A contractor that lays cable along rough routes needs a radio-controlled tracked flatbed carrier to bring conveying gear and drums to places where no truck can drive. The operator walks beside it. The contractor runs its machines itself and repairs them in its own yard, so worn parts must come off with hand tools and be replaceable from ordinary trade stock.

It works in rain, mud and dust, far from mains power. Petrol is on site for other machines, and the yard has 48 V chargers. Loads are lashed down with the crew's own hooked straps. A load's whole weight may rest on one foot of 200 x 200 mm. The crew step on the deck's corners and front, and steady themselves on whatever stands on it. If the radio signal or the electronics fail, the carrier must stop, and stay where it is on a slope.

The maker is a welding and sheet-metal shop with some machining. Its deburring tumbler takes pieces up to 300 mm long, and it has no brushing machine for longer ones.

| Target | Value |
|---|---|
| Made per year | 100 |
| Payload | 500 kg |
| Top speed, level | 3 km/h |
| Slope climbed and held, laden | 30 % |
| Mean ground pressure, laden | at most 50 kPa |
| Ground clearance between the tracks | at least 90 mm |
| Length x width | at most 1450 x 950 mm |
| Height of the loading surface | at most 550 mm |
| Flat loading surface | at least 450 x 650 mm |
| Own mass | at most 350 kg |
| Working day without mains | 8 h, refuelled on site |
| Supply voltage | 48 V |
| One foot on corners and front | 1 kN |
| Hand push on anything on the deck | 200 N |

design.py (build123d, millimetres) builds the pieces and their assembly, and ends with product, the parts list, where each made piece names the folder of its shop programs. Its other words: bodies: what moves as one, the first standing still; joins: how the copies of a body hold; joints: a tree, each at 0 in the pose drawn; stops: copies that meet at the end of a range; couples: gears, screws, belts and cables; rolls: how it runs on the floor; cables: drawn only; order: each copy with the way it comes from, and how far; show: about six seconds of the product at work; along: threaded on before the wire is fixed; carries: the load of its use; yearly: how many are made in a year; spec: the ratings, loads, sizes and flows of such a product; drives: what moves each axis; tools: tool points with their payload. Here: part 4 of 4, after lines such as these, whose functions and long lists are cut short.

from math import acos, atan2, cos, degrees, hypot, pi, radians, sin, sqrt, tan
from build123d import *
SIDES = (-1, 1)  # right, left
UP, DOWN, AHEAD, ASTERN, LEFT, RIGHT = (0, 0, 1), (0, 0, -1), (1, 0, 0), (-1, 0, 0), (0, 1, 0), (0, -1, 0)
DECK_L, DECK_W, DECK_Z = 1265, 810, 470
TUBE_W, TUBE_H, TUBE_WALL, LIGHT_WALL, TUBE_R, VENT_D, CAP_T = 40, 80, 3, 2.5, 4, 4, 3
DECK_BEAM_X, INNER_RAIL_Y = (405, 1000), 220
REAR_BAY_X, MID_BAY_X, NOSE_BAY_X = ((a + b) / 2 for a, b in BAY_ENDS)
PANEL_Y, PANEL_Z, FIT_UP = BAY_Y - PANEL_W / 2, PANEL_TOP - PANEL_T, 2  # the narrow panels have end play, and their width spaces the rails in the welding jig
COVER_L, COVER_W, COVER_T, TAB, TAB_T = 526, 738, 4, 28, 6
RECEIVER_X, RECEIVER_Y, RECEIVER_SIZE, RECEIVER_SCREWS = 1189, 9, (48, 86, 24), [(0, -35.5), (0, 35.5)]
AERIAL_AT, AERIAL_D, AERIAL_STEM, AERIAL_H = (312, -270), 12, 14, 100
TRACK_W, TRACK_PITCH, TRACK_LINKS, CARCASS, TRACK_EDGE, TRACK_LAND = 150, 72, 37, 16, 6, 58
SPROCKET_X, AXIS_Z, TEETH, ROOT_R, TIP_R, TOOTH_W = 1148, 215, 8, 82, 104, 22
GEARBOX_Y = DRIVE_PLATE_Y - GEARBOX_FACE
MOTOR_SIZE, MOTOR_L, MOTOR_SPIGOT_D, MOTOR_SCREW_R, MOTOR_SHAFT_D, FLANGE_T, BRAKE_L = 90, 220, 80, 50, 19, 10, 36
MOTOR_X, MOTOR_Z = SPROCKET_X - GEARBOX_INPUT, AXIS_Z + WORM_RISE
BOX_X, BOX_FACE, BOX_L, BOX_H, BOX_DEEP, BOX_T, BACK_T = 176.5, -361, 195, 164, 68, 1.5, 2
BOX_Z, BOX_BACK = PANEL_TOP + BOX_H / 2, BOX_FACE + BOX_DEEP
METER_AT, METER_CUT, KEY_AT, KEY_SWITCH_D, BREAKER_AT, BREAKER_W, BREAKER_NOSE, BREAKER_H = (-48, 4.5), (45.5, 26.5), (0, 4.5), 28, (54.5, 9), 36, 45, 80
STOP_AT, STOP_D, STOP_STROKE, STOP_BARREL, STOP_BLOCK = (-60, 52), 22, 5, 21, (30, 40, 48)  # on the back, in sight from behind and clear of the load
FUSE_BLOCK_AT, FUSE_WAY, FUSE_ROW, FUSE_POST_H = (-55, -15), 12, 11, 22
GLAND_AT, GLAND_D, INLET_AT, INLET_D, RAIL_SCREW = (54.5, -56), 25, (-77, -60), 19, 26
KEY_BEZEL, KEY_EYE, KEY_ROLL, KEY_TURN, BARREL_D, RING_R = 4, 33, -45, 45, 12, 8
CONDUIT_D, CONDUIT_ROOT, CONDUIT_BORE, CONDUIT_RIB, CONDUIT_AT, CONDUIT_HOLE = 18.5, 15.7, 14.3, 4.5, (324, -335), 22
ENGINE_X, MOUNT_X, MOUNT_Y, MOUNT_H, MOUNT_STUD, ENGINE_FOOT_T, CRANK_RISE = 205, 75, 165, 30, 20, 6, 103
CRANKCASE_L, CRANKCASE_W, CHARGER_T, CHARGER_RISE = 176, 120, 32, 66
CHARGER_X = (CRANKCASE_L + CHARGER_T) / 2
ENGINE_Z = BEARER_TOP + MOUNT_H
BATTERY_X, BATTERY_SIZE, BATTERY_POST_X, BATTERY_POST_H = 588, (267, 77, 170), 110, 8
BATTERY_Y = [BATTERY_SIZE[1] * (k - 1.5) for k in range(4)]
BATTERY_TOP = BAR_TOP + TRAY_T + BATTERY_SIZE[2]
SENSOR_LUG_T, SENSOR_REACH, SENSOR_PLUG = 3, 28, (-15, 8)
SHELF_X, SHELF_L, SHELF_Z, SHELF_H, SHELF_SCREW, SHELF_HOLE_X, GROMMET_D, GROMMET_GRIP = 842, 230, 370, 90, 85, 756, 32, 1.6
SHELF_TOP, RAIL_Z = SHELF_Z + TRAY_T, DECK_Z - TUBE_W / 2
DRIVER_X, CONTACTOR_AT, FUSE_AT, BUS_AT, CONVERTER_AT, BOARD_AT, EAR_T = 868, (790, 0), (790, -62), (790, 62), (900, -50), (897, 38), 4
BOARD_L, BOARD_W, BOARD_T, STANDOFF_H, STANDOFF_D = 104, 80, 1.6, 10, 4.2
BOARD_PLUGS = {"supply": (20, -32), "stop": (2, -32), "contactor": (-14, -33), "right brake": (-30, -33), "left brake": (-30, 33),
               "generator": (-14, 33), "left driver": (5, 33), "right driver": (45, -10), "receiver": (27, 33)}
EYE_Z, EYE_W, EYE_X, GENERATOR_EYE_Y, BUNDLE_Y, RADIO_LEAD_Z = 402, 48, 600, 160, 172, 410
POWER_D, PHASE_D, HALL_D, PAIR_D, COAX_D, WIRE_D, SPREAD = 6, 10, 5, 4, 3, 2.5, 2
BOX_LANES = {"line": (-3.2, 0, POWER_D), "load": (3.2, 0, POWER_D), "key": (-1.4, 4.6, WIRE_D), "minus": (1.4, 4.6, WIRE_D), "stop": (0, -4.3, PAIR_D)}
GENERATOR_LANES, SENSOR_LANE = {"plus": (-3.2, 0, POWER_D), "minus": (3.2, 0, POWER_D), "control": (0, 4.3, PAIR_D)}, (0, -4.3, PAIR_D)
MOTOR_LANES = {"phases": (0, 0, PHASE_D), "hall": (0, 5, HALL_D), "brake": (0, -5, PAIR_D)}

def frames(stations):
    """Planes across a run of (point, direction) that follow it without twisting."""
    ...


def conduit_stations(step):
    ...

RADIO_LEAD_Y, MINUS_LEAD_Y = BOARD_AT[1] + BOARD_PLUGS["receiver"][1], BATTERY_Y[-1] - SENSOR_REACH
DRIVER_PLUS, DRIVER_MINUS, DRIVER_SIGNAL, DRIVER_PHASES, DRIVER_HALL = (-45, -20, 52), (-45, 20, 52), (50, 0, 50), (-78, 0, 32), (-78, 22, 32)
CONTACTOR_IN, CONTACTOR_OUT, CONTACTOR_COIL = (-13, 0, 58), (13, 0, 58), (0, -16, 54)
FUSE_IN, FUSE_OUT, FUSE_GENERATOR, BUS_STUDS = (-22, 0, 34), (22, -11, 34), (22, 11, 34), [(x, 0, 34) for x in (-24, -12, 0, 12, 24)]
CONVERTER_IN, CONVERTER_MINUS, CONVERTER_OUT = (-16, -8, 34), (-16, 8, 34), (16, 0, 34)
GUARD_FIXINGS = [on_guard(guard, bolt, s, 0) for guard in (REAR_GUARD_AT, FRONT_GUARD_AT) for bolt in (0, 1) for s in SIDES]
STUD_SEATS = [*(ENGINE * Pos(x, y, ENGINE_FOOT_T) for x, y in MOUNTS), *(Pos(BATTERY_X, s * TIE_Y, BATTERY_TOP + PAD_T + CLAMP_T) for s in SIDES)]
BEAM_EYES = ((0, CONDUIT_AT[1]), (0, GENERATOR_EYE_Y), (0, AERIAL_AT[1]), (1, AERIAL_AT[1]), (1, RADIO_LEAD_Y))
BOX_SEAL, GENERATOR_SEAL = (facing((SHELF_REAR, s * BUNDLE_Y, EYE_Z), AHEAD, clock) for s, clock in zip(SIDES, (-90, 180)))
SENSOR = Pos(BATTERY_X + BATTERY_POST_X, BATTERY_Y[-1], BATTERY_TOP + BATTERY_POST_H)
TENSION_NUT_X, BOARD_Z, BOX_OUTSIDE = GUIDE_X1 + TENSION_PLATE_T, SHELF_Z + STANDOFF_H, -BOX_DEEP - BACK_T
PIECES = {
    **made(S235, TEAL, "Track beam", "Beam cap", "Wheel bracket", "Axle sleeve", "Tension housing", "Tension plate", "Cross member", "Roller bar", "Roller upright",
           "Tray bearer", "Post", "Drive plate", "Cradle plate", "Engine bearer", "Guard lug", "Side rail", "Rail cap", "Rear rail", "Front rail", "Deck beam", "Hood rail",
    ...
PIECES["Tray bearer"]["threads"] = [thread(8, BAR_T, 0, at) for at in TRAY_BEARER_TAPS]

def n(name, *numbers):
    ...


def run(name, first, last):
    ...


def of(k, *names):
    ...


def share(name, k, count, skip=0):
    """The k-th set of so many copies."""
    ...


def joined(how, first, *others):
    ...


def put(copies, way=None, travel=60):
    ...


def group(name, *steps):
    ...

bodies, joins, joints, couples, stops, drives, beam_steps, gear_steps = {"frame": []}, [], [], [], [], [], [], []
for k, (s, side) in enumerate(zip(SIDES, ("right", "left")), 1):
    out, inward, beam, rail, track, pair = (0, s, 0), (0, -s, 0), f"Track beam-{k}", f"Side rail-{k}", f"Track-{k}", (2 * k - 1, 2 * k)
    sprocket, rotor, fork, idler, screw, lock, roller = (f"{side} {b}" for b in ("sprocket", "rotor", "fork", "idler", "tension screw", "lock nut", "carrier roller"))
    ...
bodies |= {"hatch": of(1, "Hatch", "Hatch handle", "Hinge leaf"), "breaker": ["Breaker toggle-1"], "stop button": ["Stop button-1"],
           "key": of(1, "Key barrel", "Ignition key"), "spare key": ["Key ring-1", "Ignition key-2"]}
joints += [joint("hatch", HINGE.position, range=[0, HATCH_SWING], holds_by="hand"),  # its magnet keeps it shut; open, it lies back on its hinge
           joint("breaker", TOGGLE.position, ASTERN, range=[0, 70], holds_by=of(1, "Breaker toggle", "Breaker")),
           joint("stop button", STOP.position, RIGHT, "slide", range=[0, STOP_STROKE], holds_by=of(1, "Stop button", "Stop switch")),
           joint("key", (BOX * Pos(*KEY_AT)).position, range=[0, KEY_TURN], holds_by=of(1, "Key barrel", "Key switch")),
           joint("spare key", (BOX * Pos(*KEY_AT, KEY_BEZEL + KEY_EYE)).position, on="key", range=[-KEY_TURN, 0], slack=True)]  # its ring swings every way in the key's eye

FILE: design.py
joins += [*([f"Cable eye-{i}", tube, "weld"] for i, tube in enumerate([*(f"Deck beam-{beam + 1}" for beam, _ in BEAM_EYES), "Middle rail-1"], 1)),
          *joined("weld", "Nose panel-1", "Deck beam-2", "Front rail-1"),  # the wide panel is stitched along all four edges
          ["Cover rib-1", "Deck cover-1", "weld"], ["Cover rib-2", "Engine panel-1", "weld"],
          *joined("weld", "Hood-1", *n("Hood angle", 1, 2), "Hinge base-1"), *joined("weld", "Hatch-1", "Hinge leaf-1", "Hatch handle-1"),  # TIG
          *joined("weld", "Box shell-1", *run("Box lug", 1, 4), *n("Box foot", 1, 2)), *joined("weld", "Electrics shelf-1", *run("Box lug", 5, 8)),  # TIG
          ["Hood-1", "Hatch magnet-1", "glue"], ["Shelf gasket-1", "Shelf lid-1", "glue"], ["Rating plate-1", "Side rail-1", "glue"], ["Slope plate-1", "Side rail-1", "glue"],
          ["Battery pad-1", "Battery clamp-1", "glue"], *joined("glue", "Battery tray-1", *run("Tray cushion", 1, 6)),
          *joined("crimp", "Rear rail-1", *n("Rivet nut M8", 1, 2), *n("Blind rivet", 1, 2)),  # rivets and rivet nuts are bulged behind the wall by their tool
          *joined("crimp", "Middle rail-1", *n("Rivet nut M6", 1, 2)), *joined("crimp", "Middle rail-2", *n("Rivet nut M6", 3, 4)),
          *joined("crimp", "Hood rail-1", *n("Rivet nut M6", 5, 7, 9, 10, 11)), *joined("crimp", "Hood rail-2", *n("Rivet nut M6", 6, 8, 12, 13, 14)),
          *joined("crimp", "Box panel-1", *n("Rivet nut M5", 1, 2)), *joined("crimp", "Nose panel-1", *run("Rivet nut M5", 3, 6)),
          *joined("crimp", "Electrics shelf-1", *run("Rivet nut M4", 1, 16)), *joined("press", "Electrics shelf-1", *run("Standoff", 1, 4)),  # the standoffs clinch themselves in
          *joined("press", "Electrics shelf-1", *of(1, "Box cable seal", "Generator cable seal"), *n("Motor cable seal", 1, 2), *run("Single cable seal", 1, 3)),
          ["Voltmeter-1", "Box shell-1", "snap"], ["Breaker-1", "DIN rail-1", "snap"], ["Conduit-1", "Conduit gland-1", "snap"], ["Stop contact-1", "Stop switch-1", "snap"],
          ["Key ring-1", "Ignition key-2", "linked"]]


def guard_steps(row, screw, k):
    """The washers of one row of guard fixings, and the k-th pair of those screws, square to the facet that they lie on."""
    way = GUARD_FIXINGS[2 * row].z_axis.direction
    return [put(share("Washer M8", row + 1, 2, len(STUD_SEATS)), way), put(share(screw, k, 2), way)]


order = [
    *beam_steps,
    group("deck", put("Side rail-1"), put([*of(1, "Rear rail", "Front rail"), *n("Deck beam", 1, 2)], LEFT), put("Side rail-2", LEFT),
          put([c for k in (1, 2) for c in of(k, "Hood rail", "Middle rail", "Nose rail")], UP), put(n("Rail cap", 1, 3), ASTERN), put(n("Rail cap", 2, 4), AHEAD),
          put([*of(1, "Box panel", "Rear panel", "Nose panel"), *n("Corner panel", 1, 2), *run("Cover tab", 1, 4)], UP), put([*run("Cable eye", 1, 6), *n("Rib seat", 1, 2)], DOWN),
          put(n("Post", 5, 6), UP), put(run("Headboard bar", 1, 3), AHEAD), put(n("Post cap", 1, 2), UP)),
    put("@right beam"), put(n("Cross member", 1, 2), LEFT), put("@left beam", LEFT), put(["Roller bar-1", *run("Post", 1, 4)], UP, 100),
    put([*n("Roller upright", 1, 2), *n("Tray bearer", 1, 2)], UP, 260), put("@deck", UP, 100),
    put([*n("Drive plate", 1, 2), *n("Cradle plate", 1, 2)], DOWN, 380), put(n("Engine bearer", 1, 2), DOWN, 160), put(n("Guard lug", 1, 2), ASTERN), put(run("Guard lug", 3, 6), AHEAD),
    put(n("Rivet nut M6", 1, 2), LEFT), put(n("Rivet nut M6", 3, 4), RIGHT), put([*run("Rivet nut M6", 5, 14), *run("Rivet nut M5", 1, 6)], UP),
    put([*n("Rivet nut M8", 1, 2), "Serial plate-1"], ASTERN), put(n("Blind rivet", 1, 2), ASTERN), put(["Rating plate-1", "Slope plate-1"], RIGHT),
    put(run("Grommet", 1, 5), AHEAD, 30), put("Grommet-6", LEFT, 30), put(of(1, "Deck grommet", "Aerial"), UP), put("Aerial nut-1", DOWN),
    *gear_steps,
    put("Drive stay-1", AHEAD), put("Washer M10-11", RIGHT), put("End bolt-3", RIGHT), put("Washer M10-12", LEFT), put("End bolt-4", LEFT),
    *({"put": [track], "in_place": "wound"} for track in n("Track", 1, 2)),  # hooked on the sprocket, levered over the drawn-in idler, then tensioned
    group("tray", put("Battery tray-1"), put(run("Tray cushion", 1, 6), UP)),

    put(run("Rubber mount", 1, 4), UP, 300), put("@tray", UP, 300), put(run("Frame screw", 7, 10), UP, 300), put(n("Tie rod", 1, 2), UP, 300),
    *(put(battery, UP, 300) for battery in run("Battery", 1, 4)), group("clamp", put("Battery clamp-1"), put("Battery pad-1", DOWN)), put("@clamp", UP, 120),
    put("Battery sensor-1", UP, 120), put("Small screw-7", UP, 120),
    {"put": of(1, "Engine", "Alternator", "Charge controller", "Fan shroud", "Muffler", "Heat shield", "Fuel tank", "Fuel cap"), "path": [[0, 0, 100], [24, 0, 0], [0, 0, 220]]},
    put(run("Washer M8", 1, 6), UP, 240), put(run("Nut M8", 1, 6), UP, 240),
    group("electrics", put("Electrics shelf-1"), put(run("Box lug", 5, 8), UP), put(run("Standoff", 1, 4), DOWN), put(run("Rivet nut M4", 1, 16), UP), put(n("Motor cable seal", 1, 2), DOWN),
          put([*of(1, "Box cable seal", "Generator cable seal"), *n("Single cable seal", 1, 2)], ASTERN), put("Single cable seal-3", AHEAD),
          {"put": n("Motor driver", 1, 2), "path": [[0, 0, 10], [-20, 0, 0], [0, 0, 100]]}, put("Control board-1", UP, 100), put(run("Board screw", 1, 4), UP, 100),
          put(of(1, "Contactor", "Fuse holder", "Bus bar", "Converter"), UP, 100), put(run("Unit screw", 1, 16), UP, 100)),
    put("@electrics", UP, 120), put(run("Packing washer", 1, 4), UP), put(n("Panel screw", 1, 2), LEFT), put(n("Panel screw", 3, 4), RIGHT),
    group("shelf lid", put("Shelf lid-1"), put("Shelf gasket-1", DOWN)), put("@shelf lid", UP), put(run("Unit screw", 21, 24), UP),
    put("Receiver-1", DOWN, 400), put(n("Small screw", 1, 2), UP),
    group("conduit", put("Conduit gland-1"), put("Conduit-1", LEFT, 25)),
    group("box back", put("Box back-1"), put(of(1, "DIN rail", "Fuse block"), RIGHT), put(run("Unit screw", 17, 20), LEFT), put(run("Nut M4", 1, 4), RIGHT),
          put("Charge socket-1", LEFT), put(of(1, "Stop switch", "Stop button"), LEFT), put("@conduit", LEFT, 25), put(of(1, "Charge socket nut", "Gland nut", "Stop switch nut"), RIGHT),
          put("Stop contact-1", RIGHT), put(of(1, "Breaker", "Breaker toggle"), RIGHT)),
    group("control box", put("Box shell-1"), put(run("Box lug", 1, 4), LEFT), put(n("Box foot", 1, 2), DOWN), put(of(1, "Voltmeter", "Key switch", "Key barrel", "Ignition key"), RIGHT),
          put("Key switch nut-1", LEFT, 80), put("@box back", LEFT, 100), put(run("Back screw", 1, 4), LEFT)),
    put("@control box", UP), put(n("Foot screw", 1, 2), UP),
    group("hatch", put("Hatch-1"), put("Hatch handle-1", UP)),
    group("hood", put("Hood-1"), put(n("Hood angle", 1, 2), DOWN), put("@hatch", UP), put(of(1, "Hinge base", "Hinge leaf"), UP),
          put("Hatch magnet-1", ASTERN, 230)),  # stuck on after coating, with the hatch open
    group("cover", put("Deck cover-1"), put("Cover rib-1", DOWN)), put("@cover", UP),
    put("@hood", UP, 220), group("engine panel", put("Engine panel-1"), put("Cover rib-2", DOWN)), put("@engine panel", UP, 42), put("Service plate-1", UP, 12), put([*run("Panel screw", 5, 14), *run("Cover screw", 1, 4), *run("Small screw", 3, 6)], UP, 20),
    put("Rear guard-1", ASTERN, 90), *guard_steps(0, "Rail screw", 1), *guard_steps(1, "Frame screw", 1),
    put("Front guard-1", AHEAD, 90), *guard_steps(2, "Frame screw", 2), *guard_steps(3, "Frame screw", 3),
    put("Ignition key-2", RIGHT), {"put": ["Key ring-1"], "in_place": "opened"},
]


# ---------------------------------------------------------------- harness

def course(d, *corners):
    """Stations (point, direction) along straight runs between corners, which are bent at 3.3 diameters."""
    points = [Vector(c) for c in corners]
    ways = [(b - a).normalized() for a, b in zip(points, points[1:])]
    stations = [(points[0], ways[0])]
    for corner, before, after in zip(points[1:], ways, ways[1:]):
        setback = 3.3 * d * tan(radians(before.get_angle(after)) / 2)
        stations += [(corner - before * setback, before), (corner + after * setback, after)]
    return [*stations, (points[-1], ways[-1])]


def cable(d, colour, stations):
    return {"d": d, "finish": f"{colour} rubber", "through": [["frame", point, way] for point, way in stations]}


def lead(d, colour, *corners):
    return cable(d, colour, course(d, *corners))


def level(point, z):
    return point[0], point[1], z


def hop(d, colour, a, b, z):
    """A lead between two upright terminals, by way of that height."""
    return lead(d, colour, a, level(a, z), level(b, z), b)


def on_shelf(unit, terminal):
    return unit[0] + terminal[0], unit[1] + terminal[1], SHELF_TOP + terminal[2]


def plug(name):
    return BOARD_AT[0] + BOARD_PLUGS[name][0], BOARD_AT[1] + BOARD_PLUGS[name][1], BOARD_Z + BOARD_T + 7


def post(battery, end):
    return BATTERY_X + end * BATTERY_POST_X, BATTERY_Y[battery], BATTERY_TOP + BATTERY_POST_H


def in_box(u, v, depth):
    return BOX_X + u, BOX_FACE + depth, BOX_Z + v


def at_fuse(way, row, depth=BOX_DEEP - FUSE_POST_H):
    """On or in front of a post of the fuse block; its ways are the charging fuse (-1), the key's fuse (0) and minus (1)."""
    return in_box(FUSE_BLOCK_AT[0] + way * FUSE_WAY, FUSE_BLOCK_AT[1] + row * FUSE_ROW, depth)


def fuse_feed(pole, way, v, depth):
    """From a pole of the breaker, along the box at height v, to a fuse."""
    return lead(WIRE_D, "red", in_box(POLE_U[pole], BREAKER_LOW, depth), in_box(POLE_U[pole], v, depth), in_box(FUSE_BLOCK_AT[0] + way * FUSE_WAY, v, depth), at_fuse(way, -1, depth), at_fuse(way, -1))


def inlet_lead(colour, way, depth):
    """From a pin of the charging socket to its fuse, or to minus."""
    pin = (INLET_AT[0] + 4 * way, INLET_AT[1])
    return lead(WIRE_D, colour, in_box(*pin, 56), in_box(*pin, depth), at_fuse(way, -way, depth), at_fuse(way, -way))


def in_lane(lane, stations):
    return [(p.from_local_coords((*lane[:2], 0)), p.z_dir) for p in frames(stations)]


def through_seal(seal, lane, x, z, *way):
    """Through a seal in the shelf's rear wall, up to height z at x, and over the points of its way, of which the last is an upright terminal."""
    outside, inside = ((seal * Pos(SPREAD * lane[0], SPREAD * lane[1], depth)).position for depth in (-8, 18))
    return course(lane[2], outside, inside, (x, inside.Y, z), *(level(point, z) for point in way), way[-1])


def box_lead(name, colour, inside, x, z, terminal):
    """From corners inside the box, along its lane in the conduit and through two cable eyes, to a terminal on the shelf."""
    lane = BOX_LANES[name]
    below = course(11, (*CONDUIT_AT, DECK_Z - 20), (*CONDUIT_AT, EYE_Z), (EYE_X, CONDUIT_AT[1], EYE_Z), (EYE_X, -BUNDLE_Y, EYE_Z), (EYE_X + 50, -BUNDLE_Y, EYE_Z))
    bundle = in_lane(lane, conduit_stations(20) + below)
    return cable(lane[2], colour, course(lane[2], *inside, bundle[0][0] - Vector(0, 8, 0))[:-1] + bundle + through_seal(BOX_SEAL, lane, x, z, terminal))


HIGH, LOW = 456, 440
DRIVER_AT, BREAKER_LOW, KEY_LOW = [(DRIVER_X, s * GEARBOX_Y) for s in SIDES], BREAKER_AT[1] - BREAKER_H / 2, KEY_AT[1] - 13
POLE_U = [BREAKER_AT[0] + s * 6 for s in SIDES]
GENERATOR_WAY = course(9, *((ENGINE_X + CHARGER_X, y, ENGINE_Z + CHARGER_RISE) for y in (CRANKCASE_W / 2, GENERATOR_EYE_Y)),
                       *((DECK_BEAM_X[0] + x, GENERATOR_EYE_Y, EYE_Z) for x in (-60, 25)), *((BATTERY_X + x, BUNDLE_Y, EYE_Z + 14) for x in (-90, 40)))


def generator_lead(name, colour, x, z, *way):
    """From the charge controller, beside the batteries, to a terminal on the shelf."""
    lane = GENERATOR_LANES[name]
    return cable(lane[2], colour, in_lane(lane, GENERATOR_WAY) + through_seal(GENERATOR_SEAL, lane, x, z, *way))


def sensor_lead():
    bundle, socket = in_lane(SENSOR_LANE, GENERATOR_WAY), (SENSOR * Pos(SENSOR_PLUG[0], -SENSOR_REACH, SENSOR_PLUG[1])).position
    last = bundle[-1][0]
    return cable(PAIR_D, "grey", bundle + course(PAIR_D, last, last + Vector(25, 0, 0), socket - Vector(16, 0, 0), socket)[1:])


def battery_lead(colour, corners, stud, beside):
    """From corners over a battery, through its seal, to a ring lug beside a stud."""
    return lead(POWER_D, colour, *corners, (stud[0], corners[-1][1], EYE_Z), (stud[0], stud[1] + beside, EYE_Z))


def motor_leads(s):
    """Phases, Hall sensors and brake of one motor, down through the seal in the shelf's floor."""
    y, unit, socket_x, socket_z = s * GEARBOX_Y, DRIVER_AT[s > 0], MOTOR_X - MOTOR_L + 8, MOTOR_Z + MOTOR_SIZE / 2 + 9
    phases, hall, brake = on_shelf(unit, DRIVER_PHASES), on_shelf(unit, DRIVER_HALL), plug(("right brake", "left brake")[s > 0])
    hall_y, brake_y = (y + SPREAD * MOTOR_LANES[name][1] for name in ("hall", "brake"))
    return [lead(PHASE_D, "orange", phases, (SHELF_HOLE_X, y, phases[2]), (SHELF_HOLE_X, y, socket_z), (socket_x, y, socket_z)),
            lead(HALL_D, "grey", hall, (SHELF_HOLE_X, hall_y, hall[2]), (SHELF_HOLE_X, hall_y, socket_z), (socket_x, y + 14, socket_z)),
            lead(PAIR_D, "black", brake, level(brake, LOW - 20), (SHELF_X, s * 85, LOW - 20), (SHELF_HOLE_X, brake_y, LOW - 20), (SHELF_HOLE_X, brake_y, MOTOR_Z + 24), (MOTOR_X - MOTOR_L - BRAKE_L - 6, y, MOTOR_Z + 24))]


def aerial_lead():
    """From the receiver through the drive plate's window and two cable eyes; between these it is tied to the middle rail."""
    (x, y), z, beside = AERIAL_AT, PANEL_Z - RECEIVER_SIZE[2] / 2, -INNER_RAIL_Y - TUBE_W / 2 - COAX_D
    rear, front = DECK_BEAM_X
    return lead(COAX_D, "black", (RECEIVER_X, RECEIVER_Y - RECEIVER_SIZE[1] / 2 - 8, z), (RECEIVER_X, -100, z), (SPROCKET_X, -180, EYE_Z - 14), (SPROCKET_X, y, EYE_Z - 14),
                (front + 60, y, EYE_Z), (front - 40, y, EYE_Z), (front - 110, beside, RAIL_Z), (rear + 110, beside, RAIL_Z), (rear + 40, y, EYE_Z), (x, y, EYE_Z), (x, y, PANEL_Z - AERIAL_STEM))


# Rails
#   48 V: four 12 V 32 Ah batteries; 60 A at most, since each driver draws no more than 30 A; 10 mm2 leads with 125 C insulation, good for 75 A in the conduit.
#         Battery plus, 70 A fuse, 63 A breaker, 200 A contactor, drivers; back by the bus bar and the battery sensor. Every load lies behind the breaker.
#         The generator (50 A fuse) and the charging socket (4 A, 7.5 A fuse) lie on the battery's side of it.
#         The charge controller gives 57.6 V and 35 A at most, and shuts off on a short. By the battery sensor it keeps the charge under 8 A, and ends it when they are full or hot.
#   12 V: converter, 10 A, behind the key and a 5 A fuse; feeds the control board (4 A fuse), and through the stop loop the contactor coil (0.5 A),
#         both brakes (0.8 A each) and the generator's ignition relay (0.1 A).
#   5 V:  regulator on the control board, 0.1 A; processor and receiver.
# Loads
#   Each motor: its driver (45 A, 90 A peak), by a 3 x 4 mm2 cable with 125 C insulation; its Hall sensors: the same driver, by a five-core cable.
#   Each brake and the contactor coil: a transistor of the control board, by a two-core cable.
#   Each driver's speed, direction, enable and alarm: the board, five cores; either alarm stops both tracks and applies both brakes.
#   Generator start, run and ignition relay: the board, four cores. Battery sensor: the charge controller, four cores.
#   Receiver: the board, seven cores; its aerial stands on the deck, on a coaxial lead. Voltmeter: the key switch.
#   Stop loop: the stop button (two cores through the conduit) in series with the receiver's stop relay, which opens at the transmitter's stop button or when the signal is lost.
#   It drops the contactor, applies both brakes and stops the engine without the processor.
# Plugs on the board
#   Supply: JST VH, 10 A. Stop button: Molex Micro-Fit, 5 A, for the loop's 2.2 A. All others: JST XH, where plugs of one pin count have one pin-out.
cables = [
    *(hop(POWER_D, "black", post(i, end), post(i + 1, end), BATTERY_TOP + 31) for i, end in enumerate((-1, 1, -1))),
    battery_lead("red", [post(0, 1), level(post(0, 1), EYE_Z)], on_shelf(FUSE_AT, FUSE_IN), -6.5),
    battery_lead("black", [(SENSOR.position.X + 6, MINUS_LEAD_Y, EYE_Z)], on_shelf(BUS_AT, BUS_STUDS[0]), 4.5),
    box_lead("line", "red", [in_box(POLE_U[0], BREAKER_LOW, 37), in_box(POLE_U[0], GLAND_AT[1], 37)], 785, 436, on_shelf(FUSE_AT, FUSE_OUT)),
    box_lead("load", "red", [in_box(POLE_U[1], BREAKER_LOW, 37), in_box(POLE_U[1], GLAND_AT[1], 37)], 777, 452, on_shelf(CONTACTOR_AT, CONTACTOR_IN)),
    *(hop(POWER_D, "red", on_shelf(CONTACTOR_AT, CONTACTOR_OUT), on_shelf(unit, DRIVER_PLUS), HIGH) for unit in DRIVER_AT),
    *(hop(POWER_D, "black", on_shelf(BUS_AT, stud), on_shelf(unit, DRIVER_MINUS), HIGH - 10) for unit, stud in zip(DRIVER_AT, BUS_STUDS[4:1:-2])),
    *motor_leads(-1), *motor_leads(1),
    generator_lead("plus", "red", 764, 430, (764, FUSE_AT[1] + FUSE_GENERATOR[1]), on_shelf(FUSE_AT, FUSE_GENERATOR)),
    generator_lead("minus", "black", 785, 430, on_shelf(BUS_AT, BUS_STUDS[1])),
    generator_lead("control", "grey", 795, 430, plug("generator")),
    sensor_lead(),
    box_lead("key", "red", [in_box(0, KEY_LOW, 44), in_box(0, GLAND_AT[1] - 4.6, 44), in_box(GLAND_AT[0] - 1.4, GLAND_AT[1] - 4.6, 44)],
             784, 425, on_shelf(CONVERTER_AT, CONVERTER_IN)),
    box_lead("minus", "black", [at_fuse(1, 0), at_fuse(1, 0, 35), in_box(-10, GLAND_AT[1] - 4.6, 35), in_box(GLAND_AT[0] + 1.4, GLAND_AT[1] - 4.6, 35)],
             784, 435, on_shelf(BUS_AT, BUS_STUDS[3])),
    box_lead("stop", "yellow", [in_box(STOP_AT[0] + STOP_BLOCK[0] / 2, STOP_AT[1], 30), in_box(26, STOP_AT[1], 30), in_box(26, GLAND_AT[1] + 4.3, 14), in_box(GLAND_AT[0], GLAND_AT[1] + 4.3, 14)],
             778, 429, plug("stop")),
    fuse_feed(1, 0, -44, 28), fuse_feed(0, -1, -47, 22), inlet_lead("red", -1, 34), inlet_lead("black", 1, 36),
    lead(WIRE_D, "red", at_fuse(0, 1), at_fuse(0, 1, 30), in_box(-13, KEY_AT[1] + 3, 30)),
    lead(WIRE_D, "red", in_box(-12, KEY_AT[1] + 5, 40), in_box(METER_AT[0], KEY_AT[1] + 5, 40), in_box(METER_AT[0], KEY_AT[1] + 5, 20)),
    lead(WIRE_D, "black", at_fuse(1, 1), at_fuse(1, 1, 20)),
    hop(WIRE_D, "black", on_shelf(CONVERTER_AT, CONVERTER_MINUS), on_shelf(BUS_AT, BUS_STUDS[3]), LOW - 15),
    hop(PAIR_D, "grey", on_shelf(CONVERTER_AT, CONVERTER_OUT), plug("supply"), LOW - 14),
    hop(PAIR_D, "grey", on_shelf(CONTACTOR_AT, CONTACTOR_COIL), plug("contactor"), LOW + 0.5),
    *(hop(PAIR_D, "grey", on_shelf(unit, DRIVER_SIGNAL), plug(name), LOW) for unit, name in zip(DRIVER_AT, ("right driver", "left driver"))),
    lead(POWER_D, "grey", plug("receiver"), level(plug("receiver"), RADIO_LEAD_Z), (1050, RADIO_LEAD_Y, RADIO_LEAD_Z), (1120, RECEIVER_Y, PANEL_Z - 17), (RECEIVER_X - 30, RECEIVER_Y, PANEL_Z - 17)),
    aerial_lead(),
]


def drive_to(turns, seconds):
    """Both sprockets turn, and the vehicle moves by the track that they lay."""
    return {"move": {"right sprocket": 360 * turns, "left sprocket": 360 * turns, "roll": turns * TEETH * TRACK_PITCH}, "seconds": seconds}


product = {
    "name": "Tracked intelligent chassis vehicle",
    "yearly": 100,
    "pieces": PIECES,
    "bodies": bodies,
    "joins": joins,
    "joints": joints,
    "stops": stops,
    "couples": couples,
    "drives": drives,
    "rolls": {"along": AHEAD, "wheels": []},
    "tools": [{"on": "Deck cover-1", "at": [MID_BAY_X, 0, DECK_Z + COVER_T], "payload_kg": 500}],
    "carries": [{"on": ["Deck cover-1"], "newtons": 4900}],
    "cables": cables,
    "order": order,
    "show": [{"move": {"breaker": 70, "key": KEY_TURN, "spare key": -KEY_TURN}, "seconds": 0.5}, drive_to(1.5, 2.2), drive_to(0, 2.2),
             {"move": {"breaker": 0, "key": 0, "spare key": 0, "hatch": 110}, "seconds": 0.8}, {"move": {"hatch": 0}, "seconds": 0.6}],
    "spec": {"grams": 250000, "volts": 48},
}
